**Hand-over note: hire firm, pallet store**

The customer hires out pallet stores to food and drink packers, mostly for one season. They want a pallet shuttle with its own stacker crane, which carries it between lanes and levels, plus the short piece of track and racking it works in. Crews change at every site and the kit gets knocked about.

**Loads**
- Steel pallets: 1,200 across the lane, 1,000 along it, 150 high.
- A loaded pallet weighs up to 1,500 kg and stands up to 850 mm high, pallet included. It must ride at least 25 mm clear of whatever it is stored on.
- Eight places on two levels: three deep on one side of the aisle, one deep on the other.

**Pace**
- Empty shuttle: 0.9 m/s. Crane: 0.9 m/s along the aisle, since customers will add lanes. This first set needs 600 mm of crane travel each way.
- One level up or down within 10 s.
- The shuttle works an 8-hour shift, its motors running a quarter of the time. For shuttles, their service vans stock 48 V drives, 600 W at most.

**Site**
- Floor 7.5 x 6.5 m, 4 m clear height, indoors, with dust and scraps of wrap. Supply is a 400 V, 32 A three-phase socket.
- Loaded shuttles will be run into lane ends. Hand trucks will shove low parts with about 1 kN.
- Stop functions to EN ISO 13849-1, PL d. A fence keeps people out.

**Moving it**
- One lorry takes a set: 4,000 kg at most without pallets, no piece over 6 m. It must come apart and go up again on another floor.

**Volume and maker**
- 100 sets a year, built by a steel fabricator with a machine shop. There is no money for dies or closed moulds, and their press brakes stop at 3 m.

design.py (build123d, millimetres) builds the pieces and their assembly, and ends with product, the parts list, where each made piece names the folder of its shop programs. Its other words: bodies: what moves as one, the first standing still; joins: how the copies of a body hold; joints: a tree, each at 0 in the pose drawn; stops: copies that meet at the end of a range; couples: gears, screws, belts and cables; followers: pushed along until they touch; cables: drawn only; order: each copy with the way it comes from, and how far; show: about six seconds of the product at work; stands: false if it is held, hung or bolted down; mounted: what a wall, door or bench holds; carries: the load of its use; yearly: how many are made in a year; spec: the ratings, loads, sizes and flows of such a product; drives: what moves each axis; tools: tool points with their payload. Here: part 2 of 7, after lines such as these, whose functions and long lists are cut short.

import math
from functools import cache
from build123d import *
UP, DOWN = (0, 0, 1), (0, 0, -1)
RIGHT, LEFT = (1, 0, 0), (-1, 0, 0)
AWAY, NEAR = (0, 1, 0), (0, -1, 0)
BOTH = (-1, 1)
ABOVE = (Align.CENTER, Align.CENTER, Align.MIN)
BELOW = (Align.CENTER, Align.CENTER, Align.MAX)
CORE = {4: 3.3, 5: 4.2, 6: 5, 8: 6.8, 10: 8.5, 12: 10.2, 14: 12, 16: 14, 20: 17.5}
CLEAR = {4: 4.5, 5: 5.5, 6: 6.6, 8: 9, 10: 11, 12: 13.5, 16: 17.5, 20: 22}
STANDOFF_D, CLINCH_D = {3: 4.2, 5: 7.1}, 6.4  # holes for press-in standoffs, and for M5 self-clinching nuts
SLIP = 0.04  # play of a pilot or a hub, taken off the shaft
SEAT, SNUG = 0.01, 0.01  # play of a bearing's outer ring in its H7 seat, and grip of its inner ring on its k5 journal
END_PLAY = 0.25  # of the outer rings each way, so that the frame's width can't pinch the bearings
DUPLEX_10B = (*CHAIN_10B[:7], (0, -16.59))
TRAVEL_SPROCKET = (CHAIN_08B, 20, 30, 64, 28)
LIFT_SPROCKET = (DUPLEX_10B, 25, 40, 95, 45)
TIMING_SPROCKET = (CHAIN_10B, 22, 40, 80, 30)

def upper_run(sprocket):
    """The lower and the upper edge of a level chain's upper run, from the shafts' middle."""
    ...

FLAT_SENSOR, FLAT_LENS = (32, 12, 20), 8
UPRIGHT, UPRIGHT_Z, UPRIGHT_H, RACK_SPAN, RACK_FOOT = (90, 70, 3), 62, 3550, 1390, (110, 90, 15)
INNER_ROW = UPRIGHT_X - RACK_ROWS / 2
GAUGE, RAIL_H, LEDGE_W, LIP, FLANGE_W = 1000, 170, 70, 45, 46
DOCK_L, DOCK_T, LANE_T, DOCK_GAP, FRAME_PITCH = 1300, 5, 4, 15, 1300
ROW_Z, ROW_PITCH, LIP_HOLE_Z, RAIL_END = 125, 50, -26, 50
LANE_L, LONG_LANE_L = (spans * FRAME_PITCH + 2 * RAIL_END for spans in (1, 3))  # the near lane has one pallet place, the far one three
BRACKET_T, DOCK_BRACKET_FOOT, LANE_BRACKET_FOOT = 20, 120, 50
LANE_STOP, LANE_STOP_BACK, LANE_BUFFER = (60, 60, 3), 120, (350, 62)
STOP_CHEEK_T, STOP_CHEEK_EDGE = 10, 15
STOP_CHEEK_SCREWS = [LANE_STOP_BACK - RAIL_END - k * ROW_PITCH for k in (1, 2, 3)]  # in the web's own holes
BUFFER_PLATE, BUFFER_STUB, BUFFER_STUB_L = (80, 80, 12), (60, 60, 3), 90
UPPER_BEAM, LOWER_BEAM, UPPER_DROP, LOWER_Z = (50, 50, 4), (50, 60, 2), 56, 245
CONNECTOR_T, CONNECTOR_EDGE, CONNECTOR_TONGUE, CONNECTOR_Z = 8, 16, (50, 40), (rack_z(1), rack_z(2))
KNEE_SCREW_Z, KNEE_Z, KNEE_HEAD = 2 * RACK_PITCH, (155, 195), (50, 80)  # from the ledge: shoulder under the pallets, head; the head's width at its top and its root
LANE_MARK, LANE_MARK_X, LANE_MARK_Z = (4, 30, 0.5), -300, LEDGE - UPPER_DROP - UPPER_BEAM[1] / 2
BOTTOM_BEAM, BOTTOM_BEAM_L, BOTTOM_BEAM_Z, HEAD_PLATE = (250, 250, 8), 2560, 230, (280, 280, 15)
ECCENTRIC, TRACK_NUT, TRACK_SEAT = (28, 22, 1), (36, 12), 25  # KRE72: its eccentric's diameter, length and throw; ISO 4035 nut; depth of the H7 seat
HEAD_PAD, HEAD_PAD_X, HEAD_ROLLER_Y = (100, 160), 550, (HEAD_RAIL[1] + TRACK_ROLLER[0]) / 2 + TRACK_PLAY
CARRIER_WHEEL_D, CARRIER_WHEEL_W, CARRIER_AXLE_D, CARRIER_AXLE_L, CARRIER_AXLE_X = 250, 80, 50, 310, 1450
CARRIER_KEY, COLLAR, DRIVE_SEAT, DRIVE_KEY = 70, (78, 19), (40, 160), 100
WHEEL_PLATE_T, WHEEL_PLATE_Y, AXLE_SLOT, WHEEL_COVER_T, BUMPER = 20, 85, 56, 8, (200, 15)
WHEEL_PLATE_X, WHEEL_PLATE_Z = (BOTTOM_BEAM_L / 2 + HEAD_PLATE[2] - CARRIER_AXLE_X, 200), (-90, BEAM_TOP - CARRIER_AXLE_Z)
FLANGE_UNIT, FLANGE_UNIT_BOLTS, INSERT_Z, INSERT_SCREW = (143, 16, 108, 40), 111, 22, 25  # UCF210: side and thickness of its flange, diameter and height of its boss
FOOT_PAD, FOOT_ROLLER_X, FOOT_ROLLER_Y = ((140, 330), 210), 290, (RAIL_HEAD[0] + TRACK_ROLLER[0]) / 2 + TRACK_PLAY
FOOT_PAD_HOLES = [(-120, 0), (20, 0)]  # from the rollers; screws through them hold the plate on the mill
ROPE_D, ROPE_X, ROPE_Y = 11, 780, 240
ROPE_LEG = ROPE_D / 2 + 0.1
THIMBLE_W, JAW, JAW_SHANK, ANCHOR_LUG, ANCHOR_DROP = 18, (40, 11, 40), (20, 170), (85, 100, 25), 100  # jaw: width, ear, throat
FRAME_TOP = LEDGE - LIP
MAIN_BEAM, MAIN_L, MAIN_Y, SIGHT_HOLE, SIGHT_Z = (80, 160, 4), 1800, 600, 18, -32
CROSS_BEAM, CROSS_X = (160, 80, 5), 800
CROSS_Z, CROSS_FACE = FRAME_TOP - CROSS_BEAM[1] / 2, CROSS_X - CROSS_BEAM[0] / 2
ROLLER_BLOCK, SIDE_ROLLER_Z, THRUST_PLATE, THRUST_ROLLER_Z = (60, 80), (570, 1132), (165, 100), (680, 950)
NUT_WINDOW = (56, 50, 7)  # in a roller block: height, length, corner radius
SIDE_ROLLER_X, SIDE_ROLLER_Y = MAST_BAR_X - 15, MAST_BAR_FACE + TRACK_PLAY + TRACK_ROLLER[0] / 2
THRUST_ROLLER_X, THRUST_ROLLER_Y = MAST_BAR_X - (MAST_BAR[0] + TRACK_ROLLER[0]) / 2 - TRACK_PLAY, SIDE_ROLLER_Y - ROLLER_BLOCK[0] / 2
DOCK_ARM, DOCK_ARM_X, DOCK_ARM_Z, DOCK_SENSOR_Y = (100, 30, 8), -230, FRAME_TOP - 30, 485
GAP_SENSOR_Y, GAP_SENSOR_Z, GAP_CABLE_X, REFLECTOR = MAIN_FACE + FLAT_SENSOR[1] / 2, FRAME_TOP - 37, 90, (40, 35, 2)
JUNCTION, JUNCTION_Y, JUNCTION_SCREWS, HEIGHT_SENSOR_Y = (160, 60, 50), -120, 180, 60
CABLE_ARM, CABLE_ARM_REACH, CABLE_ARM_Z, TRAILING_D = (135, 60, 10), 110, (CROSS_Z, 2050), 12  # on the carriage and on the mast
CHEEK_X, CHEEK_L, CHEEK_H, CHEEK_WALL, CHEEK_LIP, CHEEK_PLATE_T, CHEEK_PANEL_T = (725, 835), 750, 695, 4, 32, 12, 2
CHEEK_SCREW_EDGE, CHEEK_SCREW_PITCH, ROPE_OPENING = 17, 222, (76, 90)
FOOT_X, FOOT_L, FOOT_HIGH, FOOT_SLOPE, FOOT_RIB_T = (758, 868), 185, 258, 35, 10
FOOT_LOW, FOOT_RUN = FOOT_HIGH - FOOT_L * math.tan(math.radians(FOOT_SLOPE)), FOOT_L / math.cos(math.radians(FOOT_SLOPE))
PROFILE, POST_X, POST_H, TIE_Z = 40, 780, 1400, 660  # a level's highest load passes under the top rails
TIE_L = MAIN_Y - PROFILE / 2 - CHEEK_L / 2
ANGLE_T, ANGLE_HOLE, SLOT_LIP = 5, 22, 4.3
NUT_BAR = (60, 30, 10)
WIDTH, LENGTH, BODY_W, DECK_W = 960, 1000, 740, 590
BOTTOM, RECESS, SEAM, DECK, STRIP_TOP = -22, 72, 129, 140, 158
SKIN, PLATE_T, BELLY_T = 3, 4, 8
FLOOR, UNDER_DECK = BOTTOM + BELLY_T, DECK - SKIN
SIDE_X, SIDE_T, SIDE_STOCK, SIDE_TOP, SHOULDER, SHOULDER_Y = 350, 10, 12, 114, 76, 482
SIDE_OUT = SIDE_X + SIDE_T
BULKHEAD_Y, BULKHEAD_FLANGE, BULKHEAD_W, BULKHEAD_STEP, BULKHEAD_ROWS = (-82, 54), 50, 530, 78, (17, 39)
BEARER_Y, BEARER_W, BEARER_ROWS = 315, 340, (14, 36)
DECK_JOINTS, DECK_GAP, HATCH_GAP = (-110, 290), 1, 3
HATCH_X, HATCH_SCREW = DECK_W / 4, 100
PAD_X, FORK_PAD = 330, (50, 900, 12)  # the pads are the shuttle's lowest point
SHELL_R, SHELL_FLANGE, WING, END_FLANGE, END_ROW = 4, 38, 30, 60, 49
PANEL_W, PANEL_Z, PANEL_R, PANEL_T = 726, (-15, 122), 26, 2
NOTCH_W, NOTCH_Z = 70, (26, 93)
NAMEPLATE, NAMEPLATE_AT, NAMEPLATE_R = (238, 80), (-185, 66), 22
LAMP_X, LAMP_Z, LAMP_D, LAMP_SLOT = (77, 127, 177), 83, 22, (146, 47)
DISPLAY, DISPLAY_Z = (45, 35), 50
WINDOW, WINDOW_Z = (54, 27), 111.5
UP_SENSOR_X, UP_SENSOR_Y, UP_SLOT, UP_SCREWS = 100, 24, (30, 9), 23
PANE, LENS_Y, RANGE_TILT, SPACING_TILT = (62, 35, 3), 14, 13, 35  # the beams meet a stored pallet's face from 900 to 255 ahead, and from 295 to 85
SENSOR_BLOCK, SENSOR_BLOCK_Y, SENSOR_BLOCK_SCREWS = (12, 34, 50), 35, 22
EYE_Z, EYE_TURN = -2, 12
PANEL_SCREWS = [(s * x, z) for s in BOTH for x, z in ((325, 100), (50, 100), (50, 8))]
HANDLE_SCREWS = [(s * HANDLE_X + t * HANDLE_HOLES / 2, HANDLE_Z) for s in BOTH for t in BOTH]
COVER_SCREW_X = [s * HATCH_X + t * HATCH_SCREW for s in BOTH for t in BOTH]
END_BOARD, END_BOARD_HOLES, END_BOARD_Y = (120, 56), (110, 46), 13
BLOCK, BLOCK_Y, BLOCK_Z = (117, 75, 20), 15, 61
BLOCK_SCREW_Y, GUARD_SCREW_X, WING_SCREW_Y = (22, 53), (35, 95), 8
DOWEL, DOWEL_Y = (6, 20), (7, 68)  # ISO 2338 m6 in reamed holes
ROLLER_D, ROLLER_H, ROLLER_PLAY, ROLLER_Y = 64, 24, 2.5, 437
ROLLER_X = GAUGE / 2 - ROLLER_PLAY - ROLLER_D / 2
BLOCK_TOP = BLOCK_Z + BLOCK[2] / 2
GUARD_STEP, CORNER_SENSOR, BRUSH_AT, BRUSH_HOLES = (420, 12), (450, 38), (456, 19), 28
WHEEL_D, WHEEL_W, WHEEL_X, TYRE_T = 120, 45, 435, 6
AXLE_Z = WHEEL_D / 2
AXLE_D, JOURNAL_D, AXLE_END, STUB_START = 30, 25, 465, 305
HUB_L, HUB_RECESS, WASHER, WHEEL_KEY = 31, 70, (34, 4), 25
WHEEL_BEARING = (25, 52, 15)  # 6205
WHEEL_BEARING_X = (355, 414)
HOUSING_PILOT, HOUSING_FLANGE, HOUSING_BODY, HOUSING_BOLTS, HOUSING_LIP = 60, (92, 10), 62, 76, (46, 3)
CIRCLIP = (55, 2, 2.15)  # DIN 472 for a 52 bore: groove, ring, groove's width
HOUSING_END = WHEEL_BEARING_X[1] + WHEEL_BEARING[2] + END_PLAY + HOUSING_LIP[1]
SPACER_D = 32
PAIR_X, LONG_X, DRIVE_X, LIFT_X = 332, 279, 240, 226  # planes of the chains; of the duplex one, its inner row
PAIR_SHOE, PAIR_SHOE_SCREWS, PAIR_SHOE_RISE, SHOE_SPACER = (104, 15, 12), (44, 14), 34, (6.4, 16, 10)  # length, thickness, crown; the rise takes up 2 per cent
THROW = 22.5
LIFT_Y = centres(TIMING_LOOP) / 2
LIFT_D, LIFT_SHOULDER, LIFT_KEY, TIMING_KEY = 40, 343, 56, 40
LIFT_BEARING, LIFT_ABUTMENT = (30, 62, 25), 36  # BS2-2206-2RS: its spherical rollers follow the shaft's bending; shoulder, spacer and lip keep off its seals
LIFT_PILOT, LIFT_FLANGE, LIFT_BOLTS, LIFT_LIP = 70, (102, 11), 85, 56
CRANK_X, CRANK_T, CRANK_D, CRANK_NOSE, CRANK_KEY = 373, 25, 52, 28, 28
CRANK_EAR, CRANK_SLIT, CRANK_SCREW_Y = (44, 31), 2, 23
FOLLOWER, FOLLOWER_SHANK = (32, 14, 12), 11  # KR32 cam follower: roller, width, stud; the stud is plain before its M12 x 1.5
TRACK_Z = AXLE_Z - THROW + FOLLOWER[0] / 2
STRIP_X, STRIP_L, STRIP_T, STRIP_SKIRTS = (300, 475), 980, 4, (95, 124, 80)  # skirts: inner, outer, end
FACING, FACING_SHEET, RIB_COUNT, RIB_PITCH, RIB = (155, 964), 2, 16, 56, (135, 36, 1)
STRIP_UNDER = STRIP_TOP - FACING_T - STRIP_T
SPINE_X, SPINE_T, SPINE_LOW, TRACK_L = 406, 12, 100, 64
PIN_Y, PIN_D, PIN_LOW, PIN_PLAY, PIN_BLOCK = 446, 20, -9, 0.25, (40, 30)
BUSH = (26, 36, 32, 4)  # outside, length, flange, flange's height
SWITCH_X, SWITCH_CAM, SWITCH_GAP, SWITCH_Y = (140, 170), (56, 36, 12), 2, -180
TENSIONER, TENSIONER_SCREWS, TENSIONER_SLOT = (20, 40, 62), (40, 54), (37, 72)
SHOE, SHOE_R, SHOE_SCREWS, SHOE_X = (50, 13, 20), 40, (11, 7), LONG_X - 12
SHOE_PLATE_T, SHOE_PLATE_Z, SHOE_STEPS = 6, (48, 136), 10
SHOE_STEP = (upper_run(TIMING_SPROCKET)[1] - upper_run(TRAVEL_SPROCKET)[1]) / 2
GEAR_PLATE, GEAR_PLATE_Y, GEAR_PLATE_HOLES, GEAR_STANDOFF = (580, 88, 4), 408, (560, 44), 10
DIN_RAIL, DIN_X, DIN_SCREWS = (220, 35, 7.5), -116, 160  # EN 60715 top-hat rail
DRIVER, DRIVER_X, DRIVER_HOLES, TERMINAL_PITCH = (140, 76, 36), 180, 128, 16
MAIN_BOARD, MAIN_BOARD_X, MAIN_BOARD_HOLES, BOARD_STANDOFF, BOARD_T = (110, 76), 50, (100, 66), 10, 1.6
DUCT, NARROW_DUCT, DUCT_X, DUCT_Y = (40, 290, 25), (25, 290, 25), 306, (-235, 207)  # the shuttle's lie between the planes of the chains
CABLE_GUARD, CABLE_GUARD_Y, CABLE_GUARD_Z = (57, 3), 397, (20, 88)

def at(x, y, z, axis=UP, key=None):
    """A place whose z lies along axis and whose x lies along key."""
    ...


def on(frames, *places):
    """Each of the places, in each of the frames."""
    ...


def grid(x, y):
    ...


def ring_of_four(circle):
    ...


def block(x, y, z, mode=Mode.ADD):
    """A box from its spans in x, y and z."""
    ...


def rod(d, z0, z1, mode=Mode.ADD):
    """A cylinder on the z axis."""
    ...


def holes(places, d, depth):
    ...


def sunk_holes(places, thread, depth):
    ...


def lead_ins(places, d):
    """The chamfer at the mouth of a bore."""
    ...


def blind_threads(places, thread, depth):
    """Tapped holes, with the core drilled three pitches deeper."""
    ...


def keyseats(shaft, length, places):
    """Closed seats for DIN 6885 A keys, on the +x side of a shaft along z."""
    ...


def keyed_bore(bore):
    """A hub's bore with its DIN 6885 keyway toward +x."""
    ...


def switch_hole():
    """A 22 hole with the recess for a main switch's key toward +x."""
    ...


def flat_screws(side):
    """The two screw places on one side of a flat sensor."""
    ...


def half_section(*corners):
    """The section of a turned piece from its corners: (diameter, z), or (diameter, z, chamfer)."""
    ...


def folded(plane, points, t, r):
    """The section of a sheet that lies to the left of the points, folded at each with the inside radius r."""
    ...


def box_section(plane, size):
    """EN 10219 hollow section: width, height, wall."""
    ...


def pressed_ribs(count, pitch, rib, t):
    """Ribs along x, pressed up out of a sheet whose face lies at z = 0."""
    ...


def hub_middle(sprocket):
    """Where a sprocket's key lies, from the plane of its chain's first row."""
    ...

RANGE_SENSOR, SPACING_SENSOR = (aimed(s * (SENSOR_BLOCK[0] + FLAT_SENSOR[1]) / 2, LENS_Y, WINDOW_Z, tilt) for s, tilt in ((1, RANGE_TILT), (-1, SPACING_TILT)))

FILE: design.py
@cache
def make_sensor_block():
    """Hangs under the end plate's flange, with the range sensor on one side and the spacing sensor on the other"""
    top = UNDER_DECK - PLATE_T
    with BuildPart() as holder:
        with Locations((0, SENSOR_BLOCK_Y, top)):
            Box(*SENSOR_BLOCK, align=BELOW)
        blind_threads([(0, SENSOR_BLOCK_Y + s * SENSOR_BLOCK_SCREWS / 2, top) for s in BOTH], 4, 10)
        holes(on([RANGE_SENSOR], *flat_screws(1)) + on([SPACING_SENSOR], *flat_screws(-1)), 4, SENSOR_BLOCK[0])
    return holder.part


@cache
def make_cable_guard():
    """Stands between a pair chain and the cables that rise from the duct; they are tied to its holes"""
    length, t = CABLE_GUARD
    with BuildPart() as guard:
        block((SIDE_X - length, SIDE_X), CABLE_GUARD_Z, (-t / 2, t / 2))
        holes([(DUCT_X + x, z) for x in (-6, 14) for z in (35, 55)], 5, t)
    return guard.part


@cache
def make_fork_pad():
    with BuildPart() as pad:
        with BuildSketch():
            RectangleRounded(*FORK_PAD[:2], 8)
        extrude(amount=FORK_PAD[2])
    return pad.part


@cache
def make_corner_block():
    """Carries the strip's bush, the guide roller, the corner guard and the shell's wing. Two dowels locate it on the side plate"""
    edge = LENGTH / 2 - BLOCK_Y
    with BuildPart() as corner:
        block((0, BLOCK[0]), (0, BLOCK[1]), (-BLOCK[2] / 2, BLOCK[2] / 2))
        holes([(SPINE_X - SIDE_OUT, edge - PIN_Y)], BUSH[0], BLOCK[2])
        lead_ins([at(SPINE_X - SIDE_OUT, edge - PIN_Y, s * BLOCK[2] / 2, (0, 0, s)) for s in BOTH], BUSH[0])
        holes([(ROLLER_X - SIDE_OUT, edge - ROLLER_Y)], 12, BLOCK[2])
        blind_threads([at(0, y, 0, LEFT) for y in BLOCK_SCREW_Y], 10, 18)
        holes([at(0, y, 0, LEFT) for y in DOWEL_Y], DOWEL[0], DOWEL[1] - SIDE_T + 4)
        blind_threads([at(x, 0, 0, NEAR) for x in GUARD_SCREW_X] + [at(BLOCK[0], WING_SCREW_Y, 0, RIGHT)], 5, 11)
    return corner.part


@cache
def make_corner_guard():
    inner, outer = SIDE_OUT + 1, SIDE_OUT + BLOCK[0]
    with BuildPart() as guard:
        with BuildSketch() as outline:
            Polygon((inner, BOTTOM), (GUARD_STEP[0], BOTTOM), GUARD_STEP, (outer, GUARD_STEP[1]), (outer, BLOCK_TOP), (inner, BLOCK_TOP), align=None)
            fillet(outline.vertices(), 3)
        extrude(amount=SKIN / 2, both=True)
        holes([(SIDE_OUT + x, BLOCK_Z) for x in GUARD_SCREW_X], CLEAR[5], SKIN)
        holes([(BRUSH_AT[0] + s * BRUSH_HOLES / 2, BRUSH_AT[1]) for s in BOTH], CLEAR[4], SKIN)
        holes([CORNER_SENSOR], 12, SKIN)
    return guard.part


# ---------------------------------------------------------------- shuttle skin

@cache
def make_end_shell():
    """The white end: its top folds back into the deck, and its wings round the corners, where a tab screws each to its corner block.
    At the rear the main switch stands in the keyed hole; at the front the nameplate covers it"""
    bend = SHELL_R + SKIN
    with BuildPart() as shell:
        block((-BODY_W / 2, BODY_W / 2), (0, SKIN), (BOTTOM, RECESS))
        extrude(folded(Plane.XY.offset(RECESS), [(-WIDTH / 2, WING), (-WIDTH / 2, 0), (WIDTH / 2, 0), (WIDTH / 2, WING)], SKIN, SHELL_R), SEAM - RECESS, dir=UP)
        for s in BOTH:
            block((s * (WIDTH / 2 - SKIN), s * WIDTH / 2), (BLOCK_Y + 0.5, WING), (BLOCK_Z - BLOCK[2] / 2, RECESS))
        holes([at(s * WIDTH / 2, BLOCK_Y + WING_SCREW_Y, BLOCK_Z, RIGHT) for s in BOTH], CLEAR[5], SKIN)
        extrude(folded(Plane.YZ, [(SHELL_FLANGE, DECK), (0, DECK), (0, SEAM - bend)], SKIN, SHELL_R), DECK_W / 2, both=True)
        with BuildSketch(Plane.XZ):
            with Locations(*[(s * (DECK_W / 2 + 3), SEAM) for s in BOTH]):
                SlotOverall(2 * bend, 6, rotation=90)
            with Locations((0, WINDOW_Z)):
                RectangleRounded(*WINDOW, 3)
            with Locations((0, DISPLAY_Z)):
                RectangleRounded(*DISPLAY, 2)
            with Locations(NAMEPLATE_AT):
                add(switch_hole())
        extrude(amount=-SKIN, mode=Mode.SUBTRACT)
        with BuildSketch(Plane.XY.offset(DECK)):
            with Locations(*[(s * UP_SENSOR_X, UP_SENSOR_Y) for s in BOTH]):
                SlotOverall(*UP_SLOT)
        extrude(amount=-SKIN, mode=Mode.SUBTRACT)
        face = lambda spots: [at(x, 0, z, NEAR) for x, z in spots]
        holes(face([(x, LAMP_Z) for x in LAMP_X]), LAMP_D + 0.5, SKIN)
        holes(face(PANEL_SCREWS), CLEAR[4], SKIN)
        holes(face(HANDLE_SCREWS), CLEAR[6], SKIN)
        holes(face([(0, EYE_Z)]), CLEAR[12], SKIN)
    return shell.part


@cache
def make_end_panel():
    """The black fascia; the white shell shows through its notches and windows."""
    with BuildPart() as panel:
        with BuildSketch():
            with Locations((0, sum(PANEL_Z) / 2)):
                RectangleRounded(PANEL_W, PANEL_Z[1] - PANEL_Z[0], PANEL_R)
            for edge, reach in zip(PANEL_Z, NOTCH_Z):
                with Locations((0, edge)):
                    RectangleRounded(NOTCH_W, 2 * abs(reach - edge), 8, mode=Mode.SUBTRACT)
            with Locations((0, DISPLAY_Z)):
                RectangleRounded(DISPLAY[0] + 4, DISPLAY[1] + 4, 4, mode=Mode.SUBTRACT)
            with Locations(NAMEPLATE_AT):
                RectangleRounded(*NAMEPLATE, NAMEPLATE_R, mode=Mode.SUBTRACT)
            with Locations((LAMP_X[1], LAMP_Z)):
                SlotOverall(*LAMP_SLOT, mode=Mode.SUBTRACT)
        extrude(amount=PANEL_T)
        holes(PANEL_SCREWS, CLEAR[4], PANEL_T)
        holes(HANDLE_SCREWS, CLEAR[6], PANEL_T)
    return panel.part


@cache
def make_nameplate():
    with BuildPart() as plate:
        with BuildSketch():
            RectangleRounded(NAMEPLATE[0] - 1, NAMEPLATE[1] - 1, NAMEPLATE_R - 0.5)
        extrude(amount=1.5)
    return plate.part


@cache
def make_sensor_window():
    """Dark red, and clear to the sensors' red light."""
    with BuildPart() as pane:
        with BuildSketch():
            RectangleRounded(*PANE[:2], 2)
        extrude(amount=PANE[2])
    return pane.part


def deck_cover(width, y, screws):
    with BuildPart() as cover:
        with BuildSketch():
            with Locations((0, sum(y) / 2)):
                RectangleRounded(width, y[1] - y[0] - DECK_GAP, 2)
        extrude(amount=-SKIN)
        sunk_holes(screws, 4, SKIN)
    return cover.part


SENSOR_SCREWS = [at(0, SENSOR_BLOCK_Y + s * SENSOR_BLOCK_SCREWS / 2, UNDER_DECK) for s in BOTH] + [at(s * UP_SENSOR_X + t * UP_SCREWS, UP_SENSOR_Y, UNDER_DECK) for s in BOTH for t in BOTH]
FRONT_COVER_SCREWS = [at(x, y, 0) for y in (END_ROW - LENGTH / 2, BULKHEAD_Y[0] - BULKHEAD_ROWS[1]) for x in COVER_SCREW_X]
REAR_COVER_SCREWS = [at(x, LENGTH / 2 - END_ROW, 0) for x in COVER_SCREW_X] + [at(s * HATCH_X, BEARER_Y - BEARER_ROWS[0], 0) for s in BOTH]
HATCH_SCREWS = [at(s * HATCH_SCREW, y, 0) for y in (BULKHEAD_Y[0] - BULKHEAD_ROWS[0], BULKHEAD_Y[1] + BULKHEAD_ROWS[0]) for s in BOTH] + [at(0, BEARER_Y - BEARER_ROWS[1], 0)]


@cache
def make_front_cover():
    return deck_cover(DECK_W, (SHELL_FLANGE - LENGTH / 2, DECK_JOINTS[0]), FRONT_COVER_SCREWS)


@cache
def make_rear_cover():
    return deck_cover(DECK_W, (DECK_JOINTS[1], LENGTH / 2 - SHELL_FLANGE), REAR_COVER_SCREWS)


@cache
def make_hatch():
    return deck_cover(DECK_W / 2 - HATCH_GAP, DECK_JOINTS, HATCH_SCREWS)


# ---------------------------------------------------------------- lifting strips

@cache
def make_strip():
    """A tray turned over. At the top of the stroke its inner skirt still reaches the deck, and its end skirts the shells."""
    half, top, bend = (STRIP_X[1] - STRIP_X[0]) / 2, STRIP_UNDER + STRIP_T, 2 * STRIP_T
    deep, short, ends = STRIP_SKIRTS
    with BuildPart() as strip:
        extrude(folded(Plane.XZ, [(half, short), (half, top), (-half, top), (-half, deep)], STRIP_T, STRIP_T), STRIP_L / 2 - bend, both=True)
        extrude(folded(Plane.YZ, [(STRIP_L / 2, ends), (STRIP_L / 2, top), (-STRIP_L / 2, top), (-STRIP_L / 2, ends)], STRIP_T, STRIP_T), half - bend, both=True)
    return strip.part


@cache
def make_strip_facing():
    """Its embossed cross ribs grip the pallet."""
    with BuildPart() as facing:
        Box(*FACING, FACING_SHEET, align=BELOW)
        pressed_ribs(RIB_COUNT, RIB_PITCH, RIB, FACING_SHEET)
    return facing.part


@cache
def make_spine():
    """Stiffens the strip; its two feet are the tracks of the cam followers"""
    foot = [(LIFT_Y - TRACK_L / 2 - 25, SPINE_LOW), (LIFT_Y - TRACK_L / 2, TRACK_Z), (LIFT_Y + TRACK_L / 2, TRACK_Z), (LIFT_Y + TRACK_L / 2 + 25, SPINE_LOW)]
    end = PIN_Y - PIN_BLOCK[0] / 2
    half = [*foot, (end, SPINE_LOW + 25), (end, STRIP_UNDER)]
    with BuildPart() as spine:
        with BuildSketch() as outline:
            Polygon(*[(-y, z) for y, z in reversed(half)], *half, align=None)
            fillet(outline.vertices().filter_by_position(Axis.Y, SPINE_LOW - 1, SPINE_LOW + 1), 15)
        extrude(amount=SPINE_T / 2, both=True)
    return spine.part


@cache
def make_pin_block():
    """Lies across the strip at the spine's end, and takes the guide pin's bending"""
    (width, height), clear = PIN_BLOCK, 2 * STRIP_T + 1
    with BuildPart() as bar:
        block((STRIP_X[0] + clear - SPINE_X, STRIP_X[1] - clear - SPINE_X), (-width / 2, width / 2), (0, height))
        Hole(PIN_D / 2)
        lead_ins([(0, 0, height)], PIN_D)
    return bar.part


PIN_L = STRIP_UNDER - PIN_LOW


@cache
def make_guide_pin():
    """Its upper end is 0.04 tight in the block; the play in the bush lets the strip lean half a degree"""
    tight, running = PIN_D + 0.04, PIN_D - PIN_PLAY
    with BuildPart() as pin:
        revolve(half_section((0, 0), (tight, 0, 1), (tight, PIN_BLOCK[1]), (running, PIN_BLOCK[1] + 1), (running, PIN_L, 1), (0, PIN_L)), Axis.Z)
        blind_threads([(0, 0, PIN_L)], 8, 15)
    return pin.part


@cache
def make_guide_bush():
    """0.04 tight in the corner block"""
    outside, length, flange, height = BUSH
    with BuildPart() as bush:
        revolve(half_section((PIN_D, height - length, 0.5), (outside + 0.04, height - length, 0.8), (outside + 0.04, 0), (flange, 0), (flange, height, 0.5), (PIN_D, height, 0.8)), Axis.Z)
    return bush.part


# ---------------------------------------------------------------- wheels, axles and lift shafts (z runs outward along the shaft)

@cache
def make_wheel_housing():
    """Both bearings slide into one bore, and float between a lip and a circlip"""
    bore = WHEEL_BEARING[1] + SEAT
    inner, seat, end = -SIDE_T, WHEEL_BEARING_X[0] - END_PLAY - SIDE_OUT, HOUSING_END - SIDE_OUT
    flange, thick = HOUSING_FLANGE
    with BuildPart() as housing:
        revolve(half_section((bore, inner, 0.5), (HOUSING_PILOT - SLIP, inner, 1), (HOUSING_PILOT - SLIP, 0), (flange, 0, 0.5), (flange, thick, 1), (HOUSING_BODY, thick),
                             (HOUSING_BODY, end, 1), (HOUSING_LIP[0], end), (HOUSING_LIP[0], end - HOUSING_LIP[1]), (bore, end - HOUSING_LIP[1])), Axis.Z)
        rod(CIRCLIP[0], seat - CIRCLIP[2], seat, Mode.SUBTRACT)
        holes(ring_of_four(HOUSING_BOLTS), CLEAR[8], thick)
    return housing.part


@cache
def make_lift_housing():
    bore, width = LIFT_BEARING[1] + SEAT, LIFT_BEARING[2]
    inner, seat = LIFT_SHOULDER - 1 - SIDE_OUT, LIFT_SHOULDER + width + END_PLAY - SIDE_OUT
    flange, thick = LIFT_FLANGE
    with BuildPart() as housing:
        revolve(half_section((bore, inner, 0.8), (LIFT_PILOT - SLIP, inner, 1), (LIFT_PILOT - SLIP, 0), (flange, 0, 0.5), (flange, thick, 0.5), (LIFT_LIP, thick), (LIFT_LIP, seat), (bore, seat)), Axis.Z)
        sunk_holes([(x, y, thick) for x, y in ring_of_four(LIFT_BOLTS)], 6, thick)
    return housing.part


def spacer(length):
    with BuildPart() as ring:
        revolve(half_section((JOURNAL_D + 0.2, 0, 0.5), (SPACER_D, 0, 0.3), (SPACER_D, length, 0.3), (JOURNAL_D + 0.2, length, 0.5)), Axis.Z)
    return ring.part


@cache
def make_bearing_spacer():
    return spacer(WHEEL_BEARING_X[1] - WHEEL_BEARING_X[0] - WHEEL_BEARING[2])


@cache
def make_wheel_spacer():
    return spacer(WHEEL_X - WHEEL_BEARING_X[1] - WHEEL_BEARING[2])


AXLE_NOSE = [(AXLE_D, WHEEL_BEARING_X[0], 0.5), (JOURNAL_D + SNUG, WHEEL_BEARING_X[0]), (JOURNAL_D + SNUG, WHEEL_X - 3), (JOURNAL_D - SLIP, WHEEL_X - 2), (JOURNAL_D - SLIP, AXLE_END, 1)]
WHEEL_KEY_X = (WHEEL_X + AXLE_END) / 2 - 1
PAIR_KEY_X = PAIR_X - hub_middle(TRAVEL_SPROCKET)
AXLE_KEYS = [-PAIR_KEY_X, -DRIVE_X - hub_middle(TRAVEL_SPROCKET), LONG_X - hub_middle(TRAVEL_SPROCKET), PAIR_KEY_X]
LIFT_SPROCKET_X = LIFT_X - DUPLEX_10B[7][-1]  # its hub points outward
TIMING_KEY_X, LIFT_KEY_X = hub_middle(TIMING_SPROCKET) - LONG_X, LIFT_SPROCKET_X + hub_middle(LIFT_SPROCKET)
CRANK_KEY_X = CRANK_X + CRANK_T - 1.5 - CRANK_KEY / 2


def both_ends(nose):
    return [(0, -nose[-1][1]), *[(c[0], -c[1], *c[2:]) for c in reversed(nose)], *nose, (0, nose[-1][1])]


@cache
def make_axle():
    with BuildPart() as axle:
        revolve(half_section(*both_ends(AXLE_NOSE)), Axis.Z)
        extrude(keyseats(AXLE_D, WHEEL_KEY, AXLE_KEYS), 10, mode=Mode.SUBTRACT)
        extrude(keyseats(JOURNAL_D, WHEEL_KEY, [-WHEEL_KEY_X, WHEEL_KEY_X]), 10, mode=Mode.SUBTRACT)
        blind_threads([at(0, 0, AXLE_END), at(0, 0, -AXLE_END, DOWN)], 8, 18)
    return axle.part


@cache
def make_stub_axle():
    with BuildPart() as axle:
        revolve(half_section((0, STUB_START), (AXLE_D, STUB_START, 1), *AXLE_NOSE, (0, AXLE_END)), Axis.Z)
        extrude(keyseats(AXLE_D, WHEEL_KEY, [PAIR_KEY_X]), 10, mode=Mode.SUBTRACT)
        extrude(keyseats(JOURNAL_D, WHEEL_KEY, [WHEEL_KEY_X]), 10, mode=Mode.SUBTRACT)
        blind_threads([at(0, 0, AXLE_END)], 8, 18)
    return axle.part


@cache
def make_wheel_hub():
    rim = WHEEL_D - 2 * TYRE_T
    with BuildPart() as hub:
        revolve(half_section((JOURNAL_D, 0, 1), (rim, 0, 0.5), (rim, WHEEL_W, 0.5), (HUB_RECESS, WHEEL_W, 1), (HUB_RECESS, HUB_L), (JOURNAL_D, HUB_L, 0.5)), Axis.Z)
        extrude(keyed_bore(JOURNAL_D), HUB_L, mode=Mode.SUBTRACT)
    return hub.part


@cache
def make_tyre():
    """Polyurethane, cast on the blasted and primed hub"""
    with BuildPart() as tyre:
        revolve(half_section((WHEEL_D - 2 * TYRE_T, 1), (WHEEL_D, 1, 2), (WHEEL_D, WHEEL_W - 1, 2), (WHEEL_D - 2 * TYRE_T, WHEEL_W - 1)), Axis.Z)
    return tyre.part


@cache
def make_end_washer():
    with BuildPart() as washer:
        rod(WASHER[0], 0, WASHER[1])
        Hole(CLEAR[8] / 2)
    return washer.part


LIFT_NOSE = [(LIFT_D, LIFT_SHOULDER, (LIFT_D - LIFT_ABUTMENT) / 2), (LIFT_BEARING[0] + SNUG, LIFT_SHOULDER), (LIFT_BEARING[0] + SNUG, CRANK_X, 0.8), (JOURNAL_D - SLIP, CRANK_X), (JOURNAL_D - SLIP, CRANK_X + CRANK_T - 0.5, 0.8)]


@cache
def make_lift_shaft():
    """All keyseats lie in one line, which times the cranks"""
    with BuildPart() as shaft:
        revolve(half_section(*both_ends(LIFT_NOSE)), Axis.Z)
        extrude(keyseats(LIFT_D, LIFT_KEY, [LIFT_KEY_X]), 10, mode=Mode.SUBTRACT)
        extrude(keyseats(LIFT_D, TIMING_KEY, [TIMING_KEY_X]), 10, mode=Mode.SUBTRACT)
        extrude(keyseats(JOURNAL_D, CRANK_KEY, [-CRANK_KEY_X, CRANK_KEY_X]), 10, mode=Mode.SUBTRACT)
    return shaft.part


def lobe(d, nose, reach):
    """A disc drawn out toward -x to a smaller one."""
    lean = math.asin((d - nose) / 2 / reach)
    with BuildSketch() as outline:
        Circle(d / 2)
        with Locations((-reach, 0)):
            Circle(nose / 2)
        Polygon(*[(x - r * math.sin(lean), s * r * math.cos(lean)) for x, r, s in ((0, d / 2, 1), (-reach, nose / 2, 1), (-reach, nose / 2, -1), (0, d / 2, -1))], align=None)
    return outline.sketch


@cache
def make_crank_spacer():
    """Shuts the bearing's inner ring in between the shaft's shoulder and the crank; the key passes through its notch"""
    bore, length = LIFT_BEARING[0] + 0.2, CRANK_X - LIFT_SHOULDER - LIFT_BEARING[2]
    with BuildPart() as ring:
        revolve(half_section((bore, 0, 0.3), (LIFT_ABUTMENT, 0, 0.3), (LIFT_ABUTMENT, length, 0.3), (bore, length, 0.3)), Axis.Z)
        extrude(keyed_bore(JOURNAL_D), length, mode=Mode.SUBTRACT)
    return ring.part


def crank_outline():
    with BuildSketch() as outline:
        add(lobe(CRANK_D, CRANK_NOSE, THROW))
        Rectangle(*CRANK_EAR, align=(Align.CENTER, Align.MIN))
    return outline.sketch


@cache
def make_crank():
    """The key times it; a screw across the slit clamps it on its journal"""
    width, height = CRANK_EAR
    with BuildPart() as crank:
        extrude(crank_outline(), CRANK_T)
        extrude(keyed_bore(JOURNAL_D), CRANK_T, mode=Mode.SUBTRACT)
        lead_ins([at(0, 0, 0, DOWN)], JOURNAL_D)
        holes([(-THROW, 0)], FOLLOWER[2], CRANK_T)
        holes([at(width / 2, CRANK_SCREW_Y, CRANK_T / 2, RIGHT)], 8, width)
        holes([at(width / 2, CRANK_SCREW_Y, CRANK_T / 2, RIGHT)], CLEAR[8], width / 2)
        block((-CRANK_SLIT / 2, CRANK_SLIT / 2), (0, height), (0, CRANK_T), Mode.SUBTRACT)
    return crank.part


@cache
def make_switch_cam():
    """Its lobe damps an inductive switch at one dead centre"""
    d, reach, thick = SWITCH_CAM
    with BuildPart() as cam:
        extrude(lobe(d, 24, reach - 12), thick / 2, both=True)
        Hole(LIFT_D / 2 + 0.15)
        holes([at(d / 2, 0, 0, RIGHT)], 6, d / 2)
    return cam.part


@cache
def make_tensioner():
    """One on each bulkhead carries the upper run of a long chain, and the chain shoe presses it down between them"""
    thick, length, height = TENSIONER
    with BuildPart() as shoe:
        with BuildSketch() as outline:
            Rectangle(length, height, align=(Align.MIN, Align.MAX))
            fillet(outline.vertices().group_by(Axis.Y)[-1], 15)
        extrude(amount=thick / 2, both=True)
        blind_threads([at(0, -drop, 0, LEFT) for drop in TENSIONER_SCREWS], 6, 24)
    return shoe.part


@cache
def make_chain_shoe():
    """Moved down hole by hole, it takes up more than two links, so that these can then be taken out"""
    length, height, thick = SHOE
    with BuildPart() as shoe:
        with BuildSketch():
            Rectangle(length, height, align=(Align.CENTER, Align.MIN))
            with Locations((0, SHOE_R)):
                Circle(SHOE_R, mode=Mode.INTERSECT)
        extrude(amount=thick)
        holes([(s * SHOE_SCREWS[0], SHOE_SCREWS[1]) for s in BOTH], CLEAR[5], thick)
    return shoe.part

@cache
def make_shoe_plate():
    """Stands between the bulkheads, with two rows of threads for the chain shoe"""
    half, top = (BULKHEAD_Y[1] - BULKHEAD_Y[0]) / 2, AXLE_Z + upper_run(TIMING_SPROCKET)[1] + SHOE_SCREWS[1]
    with BuildPart() as plate:
        block((-half, half), SHOE_PLATE_Z, (-SHOE_PLATE_T, 0))
        holes([(s * SHOE_SCREWS[0], top - k * SHOE_STEP) for s in BOTH for k in range(SHOE_STEPS)], 5, SHOE_PLATE_T)
    return plate.part


@cache
def make_pair_shoe():
    """Straddles a lift shaft, and is raised in its slots under the upper run of a pair chain"""
    (length, thick, crown), (screw_x, screw_y), top = PAIR_SHOE, PAIR_SHOE_SCREWS, upper_run(TRAVEL_SPROCKET)[0]
    half, low = length / 2, screw_y - PAIR_SHOE_RISE - 8
    with BuildPart() as shoe:
        with BuildSketch():
            with BuildLine():
                Polyline((-half, top - crown), (-half, low), (half, low), (half, top - crown))
                ThreePointArc((half, top - crown), (0, top), (-half, top - crown))
            make_face()
            with Locations((0, low)):
                SlotCenterToCenter(-2 * low, LIFT_D + 4, rotation=90, mode=Mode.SUBTRACT)
            with Locations(*[(s * screw_x, screw_y - PAIR_SHOE_RISE / 2) for s in BOTH]):
                SlotCenterToCenter(PAIR_SHOE_RISE, CLEAR[6], rotation=90, mode=Mode.SUBTRACT)
        extrude(amount=thick)
    return shoe.part


# ---------------------------------------------------------------- control gear

@cache
def make_gear_plate():
    """Has places for a mounting rail, a driver or charger, and the interface board"""
    with BuildPart() as plate:
        with BuildSketch():
            RectangleRounded(*GEAR_PLATE[:2], 4)
        extrude(amount=-GEAR_PLATE[2])
        holes(grid(*GEAR_PLATE_HOLES), CLEAR[5], GEAR_PLATE[2])
        holes([(x + s * span / 2, 0) for x, span in ((DIN_X, DIN_SCREWS), (DRIVER_X, DRIVER_HOLES)) for s in BOTH], 4, GEAR_PLATE[2])
        holes([(MAIN_BOARD_X + x, y) for x, y in grid(*MAIN_BOARD_HOLES)], STANDOFF_D[3], GEAR_PLATE[2])
    return plate.part


def bare_board(size, screws):
    with BuildPart() as board:
        Box(*size, BOARD_T, align=ABOVE)
        holes(grid(*screws), 3.2, BOARD_T)
    return board.part


@cache
def make_interface_board():
    """Battery divider, and the junction of both trunk cables with the PLC and the safety relay"""
    return bare_board(MAIN_BOARD, MAIN_BOARD_HOLES)


@cache
def make_end_board():
    """Drives the two digits, and gathers the lamps and sensors of its end into one cable"""
    return bare_board(END_BOARD, END_BOARD_HOLES)


# ---------------------------------------------------------------- rails

def stepped_rail(length, t, lip_holes):
    """The pallet stands on the flange, the wheels run on the ledge, the guide rollers on the web."""
    row = [RAIL_END - length / 2 + k * ROW_PITCH for k in range((length - 2 * RAIL_END) // ROW_PITCH + 1)]
    with BuildPart() as rail:
        extrude(folded(Plane.XZ, [(FLANGE_W, RAIL_H), (0, RAIL_H), (0, 0), (-LEDGE_W, 0), (-LEDGE_W, -LIP)], t, t), length / 2, both=True)
        holes([at(0, y, ROW_Z, LEFT) for y in row], CLEAR[10], t)
        holes([at(-LEDGE_W, y, LIP_HOLE_Z, LEFT) for y in (row if lip_holes else (row[0], row[-1]))], CLEAR[8], t)
    return rail.part


@cache
def make_dock_rail():
    return stepped_rail(DOCK_L, DOCK_T, False)


@cache
def make_lane_rail():
    return stepped_rail(LANE_L, LANE_T, True)


@cache
def make_long_lane_rail():
    return stepped_rail(LONG_LANE_L, LANE_T, True)


def rail_bracket(t, drop, foot):
    """Stands under the ledge and behind the web; its corners clear the rail's bends."""
    lip, top = t - LEDGE_W, RAIL_H - t
    with BuildPart() as bracket:
        with BuildSketch():
            Polygon((lip, -drop), (foot, -drop), (foot, 20 - drop), (FLANGE_W - 5, top), (t + 6, top), (t, top - 6), (t, -t), (lip + 6, -t), (lip, -t - 6), align=None)
        extrude(amount=BRACKET_T / 2, both=True)
        blind_threads([at(t, ROW_Z, 0, LEFT)], 10, 19)
        blind_threads([at(lip, LIP_HOLE_Z, 0, LEFT)], 8, 15)
    return bracket.part


@cache
def make_dock_bracket():
    return rail_bracket(DOCK_T, LIP, DOCK_BRACKET_FOOT)


@cache
def make_lane_bracket():
    return rail_bracket(LANE_T, UPPER_DROP, LANE_BRACKET_FOOT)


@cache
def make_knee_plate():
    """Laps an upper beam's end and is bolted to the upright's face high and low, so that the rail's load doesn't turn the joint. Places count from the rail's corner."""
    (shoulder, head), foot, toe = KNEE_Z, -KNEE_SCREW_Z - CONNECTOR_EDGE, 10 - LEDGE_W
    upright, row = (RACK_SPAN - GAUGE) / 2, INNER_ROW - GAUGE / 2
    low, high = (s * (UPPER_BEAM[1] / 2 - 13) - UPPER_DROP - UPPER_BEAM[1] / 2 for s in BOTH)
    with BuildPart() as knee:
        with BuildSketch():
            Polygon((toe, low), (upright - 65, low), (upright, foot), (row + CONNECTOR_EDGE, foot), (row + CONNECTOR_EDGE, head), (upright - KNEE_HEAD[0], head),
                    (upright - KNEE_HEAD[1], shoulder), (FLANGE_W, shoulder), (FLANGE_W, 0), (toe, high), align=None)
        extrude(amount=CONNECTOR_T / 2, both=True)
        holes([(row, s * KNEE_SCREW_Z) for s in BOTH], 8, CONNECTOR_T)
    return knee.part


@cache
def make_lane_stop():
    """A beam across the lane: its buffers meet the shuttle in line with the side plates, and it is the corner sensors' target"""
    with BuildPart() as stop:
        extrude(box_section(Plane.YZ, LANE_STOP), GAUGE / 2 - STOP_CHEEK_T, both=True)
        holes([at(s * LANE_BUFFER[0], -LANE_STOP[0] / 2, 0, NEAR) for s in BOTH], CLEAR[12], LANE_STOP[2])
    return stop.part


@cache
def make_stop_cheek():
    """Ends the lane stop, and is screwed to a rail's web. Its x runs along the lane, its y up"""
    low, near, far = LANE_BUFFER[1] - LANE_STOP[1] / 2 - 7, STOP_CHEEK_SCREWS[-1] - STOP_CHEEK_EDGE, LANE_STOP[0] / 2 + 7
    with BuildPart() as cheek:
        with BuildSketch() as outline:
            Polygon((-far, low), (far, low), (far, ROW_Z + STOP_CHEEK_EDGE), (near, ROW_Z + STOP_CHEEK_EDGE), (near, ROW_Z - STOP_CHEEK_EDGE), align=None)
            fillet(outline.vertices(), 5)
        extrude(amount=STOP_CHEEK_T / 2, both=True)
        holes([(y, ROW_Z) for y in STOP_CHEEK_SCREWS], 10, STOP_CHEEK_T)
    return cheek.part


@cache
def make_buffer_plate():
    """Gives a buffer its thread, and leads its force into the walls of a post or a lane stop"""
    with BuildPart() as plate:
        Box(*BUFFER_PLATE, align=ABOVE)
        Hole(6)
    return plate.part


# ---------------------------------------------------------------- carriage

POST_SCREW_X = POST_X + PROFILE / 2 + ANGLE_HOLE
GAP_SENSOR = Pos(0, -GAP_SENSOR_Y, GAP_SENSOR_Z)
FLAT_TAIL = at(FLAT_SENSOR[0] - FLAT_LENS, 0, -FLAT_LENS, RIGHT)  # where a gap, line or height sensor's cable leaves
GAP_CABLE_Z = (GAP_SENSOR * FLAT_TAIL).position.Z
GAP_CABLE_HOLES = [at(GAP_CABLE_X, s * MAIN_BEAM[0] / 2 - MAIN_Y, GAP_CABLE_Z, (0, s, 0)) for s in BOTH]
NEAR_BEAM, LEFT_BEAM = Pos(0, -MAIN_Y, FRAME_TOP - MAIN_BEAM[1] / 2), Pos(-CROSS_X, 0, CROSS_Z)
JUNCTION_BOX = at(-CROSS_FACE, JUNCTION_Y, CROSS_Z, RIGHT, AWAY)
HEIGHT_SENSOR = at(FLAT_SENSOR[1] / 2 - CROSS_FACE, HEIGHT_SENSOR_Y, CROSS_Z - 24, DOWN, NEAR)


@cache
def make_main_beam():
    """The hole in its middle vents it. Beside that, a sensor in the inner wall looks out through the outer one at the lane's mark.
    The gap sensor is screwed to the outer wall, and its cable crosses both"""
    w, h, wall = MAIN_BEAM
    mark = LANE_MARK_Z - FRAME_TOP + h / 2
    with BuildPart() as beam:
        extrude(box_section(Plane.YZ, MAIN_BEAM), MAIN_L / 2, both=True)
        holes([at(0, -w / 2, SIGHT_Z, NEAR), at(LANE_MARK_X, -w / 2, mark, NEAR)], SIGHT_HOLE, wall)
        holes([at(LANE_MARK_X, w / 2, mark, AWAY)], 12, wall)
        holes(on([NEAR_BEAM.inverse()], *GAP_CABLE_HOLES), SIGHT_HOLE, wall)
        holes(on([NEAR_BEAM.inverse() * GAP_SENSOR], *flat_screws(1)), 4, wall)
        holes([(s * POST_SCREW_X, 0, h / 2) for s in BOTH], CLEAR[8], wall)
    return beam.part


@cache
def make_nut_bar():
    """Inside a main beam's end, it gives the screw of a post's foot its thread"""
    with BuildPart() as bar:
        Box(*NUT_BAR, align=BELOW)
        Hole(4)
    return bar.part


@cache
def make_cross_beam():
    """Carries a cheek. Its inner wall is tapped for the junction box and the height sensor"""
    with BuildPart() as beam:
        extrude(box_section(Plane.XZ, CROSS_BEAM), MAIN_Y - MAIN_BEAM[0] / 2, both=True)
        holes(on([LEFT_BEAM.inverse() * JUNCTION_BOX], *[Pos(s * JUNCTION_SCREWS / 2, 0) for s in BOTH]), 5, CROSS_BEAM[2])
        holes(on([LEFT_BEAM.inverse() * HEIGHT_SENSOR], *flat_screws(1)), 4, CROSS_BEAM[2])
    return beam.part


@cache
def make_dock_arm():
    """Holds a sensor that looks up at the end of the docked shuttle's belly"""
    length, width, t = DOCK_ARM
    with BuildPart() as arm:
        block((0, length), (-width / 2, width / 2), (0, t))
        holes([(MAIN_Y - MAIN_BEAM[0] / 2 - DOCK_SENSOR_Y, 0)], 12, t)
    return arm.part


@cache
def make_cable_arm():
    """Its gland holds one end of the trailing cable's loop"""
    length, width, t = CABLE_ARM
    with BuildPart() as arm:
        block((0, length), (-width / 2, width / 2), (0, t))
        holes([(CABLE_ARM_REACH, 0)], 20, t)
    return arm.part


# Cheeks, as the right one stands on the frame's top
CHEEK_FRONT, CHEEK_INSIDE, CHEEK_UNDER = CHEEK_X[0] + CHEEK_PANEL_T, CHEEK_X[1] - CHEEK_PLATE_T, CHEEK_H - CHEEK_WALL
CHEEK_SCREW_Z, ROOF_SCREW_Y = [CHEEK_UNDER / 2 + (k - 1.5) * CHEEK_SCREW_PITCH for k in range(4)], 175
CHEEK_PANEL_SCREWS = [(s * (CHEEK_L / 2 - CHEEK_SCREW_EDGE), z) for s in BOTH for z in CHEEK_SCREW_Z] + [(s * ROOF_SCREW_Y, CHEEK_SCREW_Z[-1]) for s in BOTH]
TIE_ANGLE_Z = TIE_Z - PROFILE / 2 - ANGLE_HOLE
FOOT_RIB_X, LID_SCREW_Y = (FOOT_X[1] - FOOT_X[0] - FOOT_RIB_T) / 2 - 4, (25, FOOT_RUN - 40)
LID = Pos(0, 0, FOOT_HIGH) * Rot(-FOOT_SLOPE, 0, 0)


@cache
def make_cheek_plate():
    """The back of a cheek. The rope's lug is welded to one face, the rollers' blocks and plates to the other."""
    with BuildPart() as plate:
        block((CHEEK_WALL - CHEEK_L / 2, CHEEK_L / 2 - CHEEK_WALL), (0, CHEEK_UNDER), (0, CHEEK_PLATE_T))
    return plate.part


@cache
def make_cheek_end():
    """Its lip takes the panel's screws; with a tie hole at top and bottom it fits either end."""
    with BuildPart() as wall:
        extrude(folded(Plane.XY, [(CHEEK_X[1], 0), (CHEEK_FRONT, 0), (CHEEK_FRONT, -CHEEK_LIP)], CHEEK_WALL, CHEEK_WALL), CHEEK_UNDER / 2, both=True)
        holes([at(CHEEK_FRONT, -CHEEK_SCREW_EDGE, z - CHEEK_UNDER / 2, LEFT) for z in CHEEK_SCREW_Z], 5, CHEEK_WALL)
        holes([at(POST_X, 0, s * (TIE_ANGLE_Z - CHEEK_UNDER / 2), AWAY) for s in BOTH], CLEAR[8], CHEEK_WALL)
    return wall.part


@cache
def make_cheek_roof():
    """The rope comes down through it, with its eye and ferrule."""
    with BuildPart() as roof:
        extrude(folded(Plane.XZ, [(CHEEK_X[1], 0), (CHEEK_FRONT, 0), (CHEEK_FRONT, -CHEEK_LIP)], CHEEK_WALL, CHEEK_WALL), CHEEK_L / 2 - CHEEK_LIP - 1, both=True)
        block((CHEEK_FRONT + 2 * CHEEK_WALL, CHEEK_X[1]), (-CHEEK_L / 2, CHEEK_L / 2), (-CHEEK_WALL, 0))
        with BuildSketch():
            with Locations((ROPE_X, ROPE_Y)):
                RectangleRounded(*ROPE_OPENING, 10)
        extrude(amount=-CHEEK_WALL, mode=Mode.SUBTRACT)
        holes([at(CHEEK_FRONT, s * ROOF_SCREW_Y, CHEEK_SCREW_Z[-1] - CHEEK_H, LEFT) for s in BOTH], 5, CHEEK_WALL)
    return roof.part


def wall_panel(length, height, t, screws):
    with BuildPart() as panel:
        with BuildSketch():
            with Locations((0, height / 2 + 1)):
                RectangleRounded(length, height - 2, 2)
        extrude(amount=t)
        holes(screws, CLEAR[5], t)
    return panel.part


@cache
def make_cheek_panel():
    return wall_panel(CHEEK_L, CHEEK_H, CHEEK_PANEL_T, CHEEK_PANEL_SCREWS)


@cache
def make_foot_rib():
    """Two make the sloped foot at each end of a cheek; its lower corner clears the lid's bend."""
    with BuildPart() as rib:
        with BuildSketch(Plane.YZ) as outline:
            Polygon((0, 0), (FOOT_L, 0), (FOOT_L, FOOT_LOW), (0, FOOT_HIGH), align=None)
            fillet(outline.vertices().sort_by_distance((FOOT_L, FOOT_LOW))[0], 6)
        extrude(amount=FOOT_RIB_T / 2, both=True)
        blind_threads(on([LID], *[Pos(0, y) for y in LID_SCREW_Y]), 5, 9)
    return rib.part


@cache
def make_foot_lid():
    """Covers the slope and the toe of a foot."""
    with BuildPart() as lid:
        extrude(folded(Plane.YZ, [(0, FOOT_HIGH), (FOOT_L, FOOT_LOW), (FOOT_L, 8)], CHEEK_PANEL_T, CHEEK_PANEL_T), (FOOT_X[1] - FOOT_X[0]) / 2, both=True)
        holes(on([LID], *[Pos(s * FOOT_RIB_X, y) for s in BOTH for y in LID_SCREW_Y]), CLEAR[5], CHEEK_PANEL_T)
    return lid.part


@cache
def make_anchor_lug():
    """The nuts above and under it set the rope's length, and so level the carriage"""
    length, width, t = ANCHOR_LUG
    reach = CHEEK_INSIDE - ROPE_X + ROPE_LEG
    with BuildPart() as lug:
        block((reach - length, reach), (-width / 2, width / 2), (-t, 0))
        Hole(CLEAR[20] / 2)
    return lug.part


def roller_seats(rollers):
    """For the eccentrics of KRE72 track rollers, which stand in mid range, with their throw along the track."""
    seats = on(rollers, Pos(ECCENTRIC[2], 0))
    holes(seats, ECCENTRIC[0], TRACK_SEAT)
    lead_ins(seats, ECCENTRIC[0])


@cache
def make_roller_block():
    """Holds a side roller against the face of a mast's guide bar; a ring spanner reaches the roller's nut through the window."""
    width, height = ROLLER_BLOCK
    with BuildPart() as bar:
        Box(height, width, SIDE_ROLLER_X - CHEEK_X[1], align=BELOW)
        with BuildSketch(Plane.XZ):
            with Locations((0, -TRACK_SEAT - NUT_WINDOW[1] / 2)):
                RectangleRounded(*NUT_WINDOW)
        extrude(amount=width / 2, both=True, mode=Mode.SUBTRACT)
        roller_seats([Pos()])
    return bar.part


FOOT_ROLLERS, HEAD_ROLLERS = ([Pos(0, s * y) for s in BOTH] for y in (FOOT_ROLLER_Y, HEAD_ROLLER_Y))
THRUST_ROLLER = Rot(0, 0, 90)  # a roller's x lies the way that it runs


def roller_plate(x, width, rollers):
    """A plate that is bored for track rollers."""
    with BuildPart() as plate:
        block(x, (-width / 2, width / 2), (-TRACK_SEAT, 0))
        roller_seats(rollers)
    return plate.part


@cache
def make_thrust_plate():
    """Holds a roller against the edge of a guide bar, and reaches past the bar to catch the carriage should a side roller fail."""
    root = CHEEK_X[1] - THRUST_ROLLER_X
    return roller_plate((root, root + THRUST_PLATE[0]), THRUST_PLATE[1], [THRUST_ROLLER])


PROFILE_BOLT = 8.2
PROFILE_SLOT = [(PROFILE / 2, 4.1), (PROFILE / 2 - SLOT_LIP, 4.1), (PROFILE / 2 - SLOT_LIP, 10), (13, 10), (7.5, 4.5)]


def profile(length, tapped_ends=(), cross_holes=()):
    """Aluminium profile 40 x 40, slot 8, along z."""
    with BuildPart() as bar:
        with BuildSketch():
            RectangleRounded(PROFILE, PROFILE, 4)
            Circle(CORE[8] / 2, mode=Mode.SUBTRACT)
            with PolarLocations(0, 4):
                Polygon(*PROFILE_SLOT, *[(x, -y) for x, y in reversed(PROFILE_SLOT)], align=None, mode=Mode.SUBTRACT)
        extrude(amount=length)
        for z in tapped_ends:
            holes([(0, 0, z)], 8, 20)
        for z in cross_holes:
            holes([at(0, 0, z, AWAY)], PROFILE_BOLT, PROFILE)
    return bar.part


@cache
def make_post():
    return profile(POST_H, [POST_H], [TIE_Z])


@cache
def make_tie():
    return profile(TIE_L, [TIE_L])


@cache
def make_top_rail():
    return profile(2 * POST_X + PROFILE, (), [PROFILE / 2, 2 * POST_X + PROFILE / 2])


# ---------------------------------------------------------------- carrier

def plain_beam(size, length):
    with BuildPart() as beam:
        extrude(box_section(Plane.YZ, size), length / 2, both=True)
    return beam.part


def plain_bar(x, y, z):
    with BuildPart() as bar:
        Box(x, y, z, align=ABOVE)
    return bar.part


@cache
def make_bottom_beam():
    """Its top is tapped for the carriage's two buffers."""
    with BuildPart() as beam:
        extrude(box_section(Plane.YZ, BOTTOM_BEAM), BOTTOM_BEAM_L / 2, both=True)
        holes([(s * CROSS_X, 0, BOTTOM_BEAM[1] / 2) for s in BOTH], 12, BOTTOM_BEAM[2])
    return beam.part


@cache
def make_head_plate():
    """Closes an end of the bottom beam but for a vent"""
    with BuildPart() as plate:
        with BuildSketch():
            RectangleRounded(*HEAD_PLATE[:2], 20)
        extrude(amount=HEAD_PLATE[2])
        Hole(10)
    return plate.part


@cache
def make_wheel_plate():
    """A side of a wheel's box; the axle goes in from below, with its wheel"""
    with BuildPart() as plate:
        block(WHEEL_PLATE_X, WHEEL_PLATE_Z, (-WHEEL_PLATE_T / 2, WHEEL_PLATE_T / 2))
        with BuildSketch():
            with Locations((0, WHEEL_PLATE_Z[0])):
                SlotCenterToCenter(-2 * WHEEL_PLATE_Z[0], AXLE_SLOT, rotation=90)
        extrude(amount=WHEEL_PLATE_T, both=True, mode=Mode.SUBTRACT)
        holes(grid(FLANGE_UNIT_BOLTS, FLANGE_UNIT_BOLTS), 14, WHEEL_PLATE_T)
    return plate.part


@cache
def make_wheel_cover():
    return plain_bar(WHEEL_PLATE_X[1] - WHEEL_PLATE_X[0], 2 * WHEEL_PLATE_Y - WHEEL_PLATE_T, WHEEL_COVER_T)


@cache
def make_bumper():
    """Closes a wheel's box, and meets the aisle's buffer"""
    return plain_bar(WHEEL_PLATE_Z[1] - WHEEL_PLATE_Z[0], *BUMPER)


@cache
def make_foot_roller_plate():
    """Its two rollers steer the flangeless wheel along the floor rail's head"""
    with BuildPart() as plate:
        add(roller_plate([x - FOOT_ROLLER_X for x in FOOT_PAD[0]], FOOT_PAD[1], FOOT_ROLLERS))
        holes(FOOT_PAD_HOLES, CLEAR[6], TRACK_SEAT)
    return plate.part


@cache
def make_head_roller_plate():
    """Its two rollers keep the carrier upright on the head rail"""
    return roller_plate([s * HEAD_PAD[0] / 2 for s in BOTH], HEAD_PAD[1], HEAD_ROLLERS)


@cache
def make_carrier_axle():
    with BuildPart() as axle:
        revolve(half_section(*both_ends([(CARRIER_AXLE_D, CARRIER_AXLE_L / 2, 1)])), Axis.Z)
        extrude(keyseats(CARRIER_AXLE_D, CARRIER_KEY, [0]), 10, mode=Mode.SUBTRACT)
    return axle.part
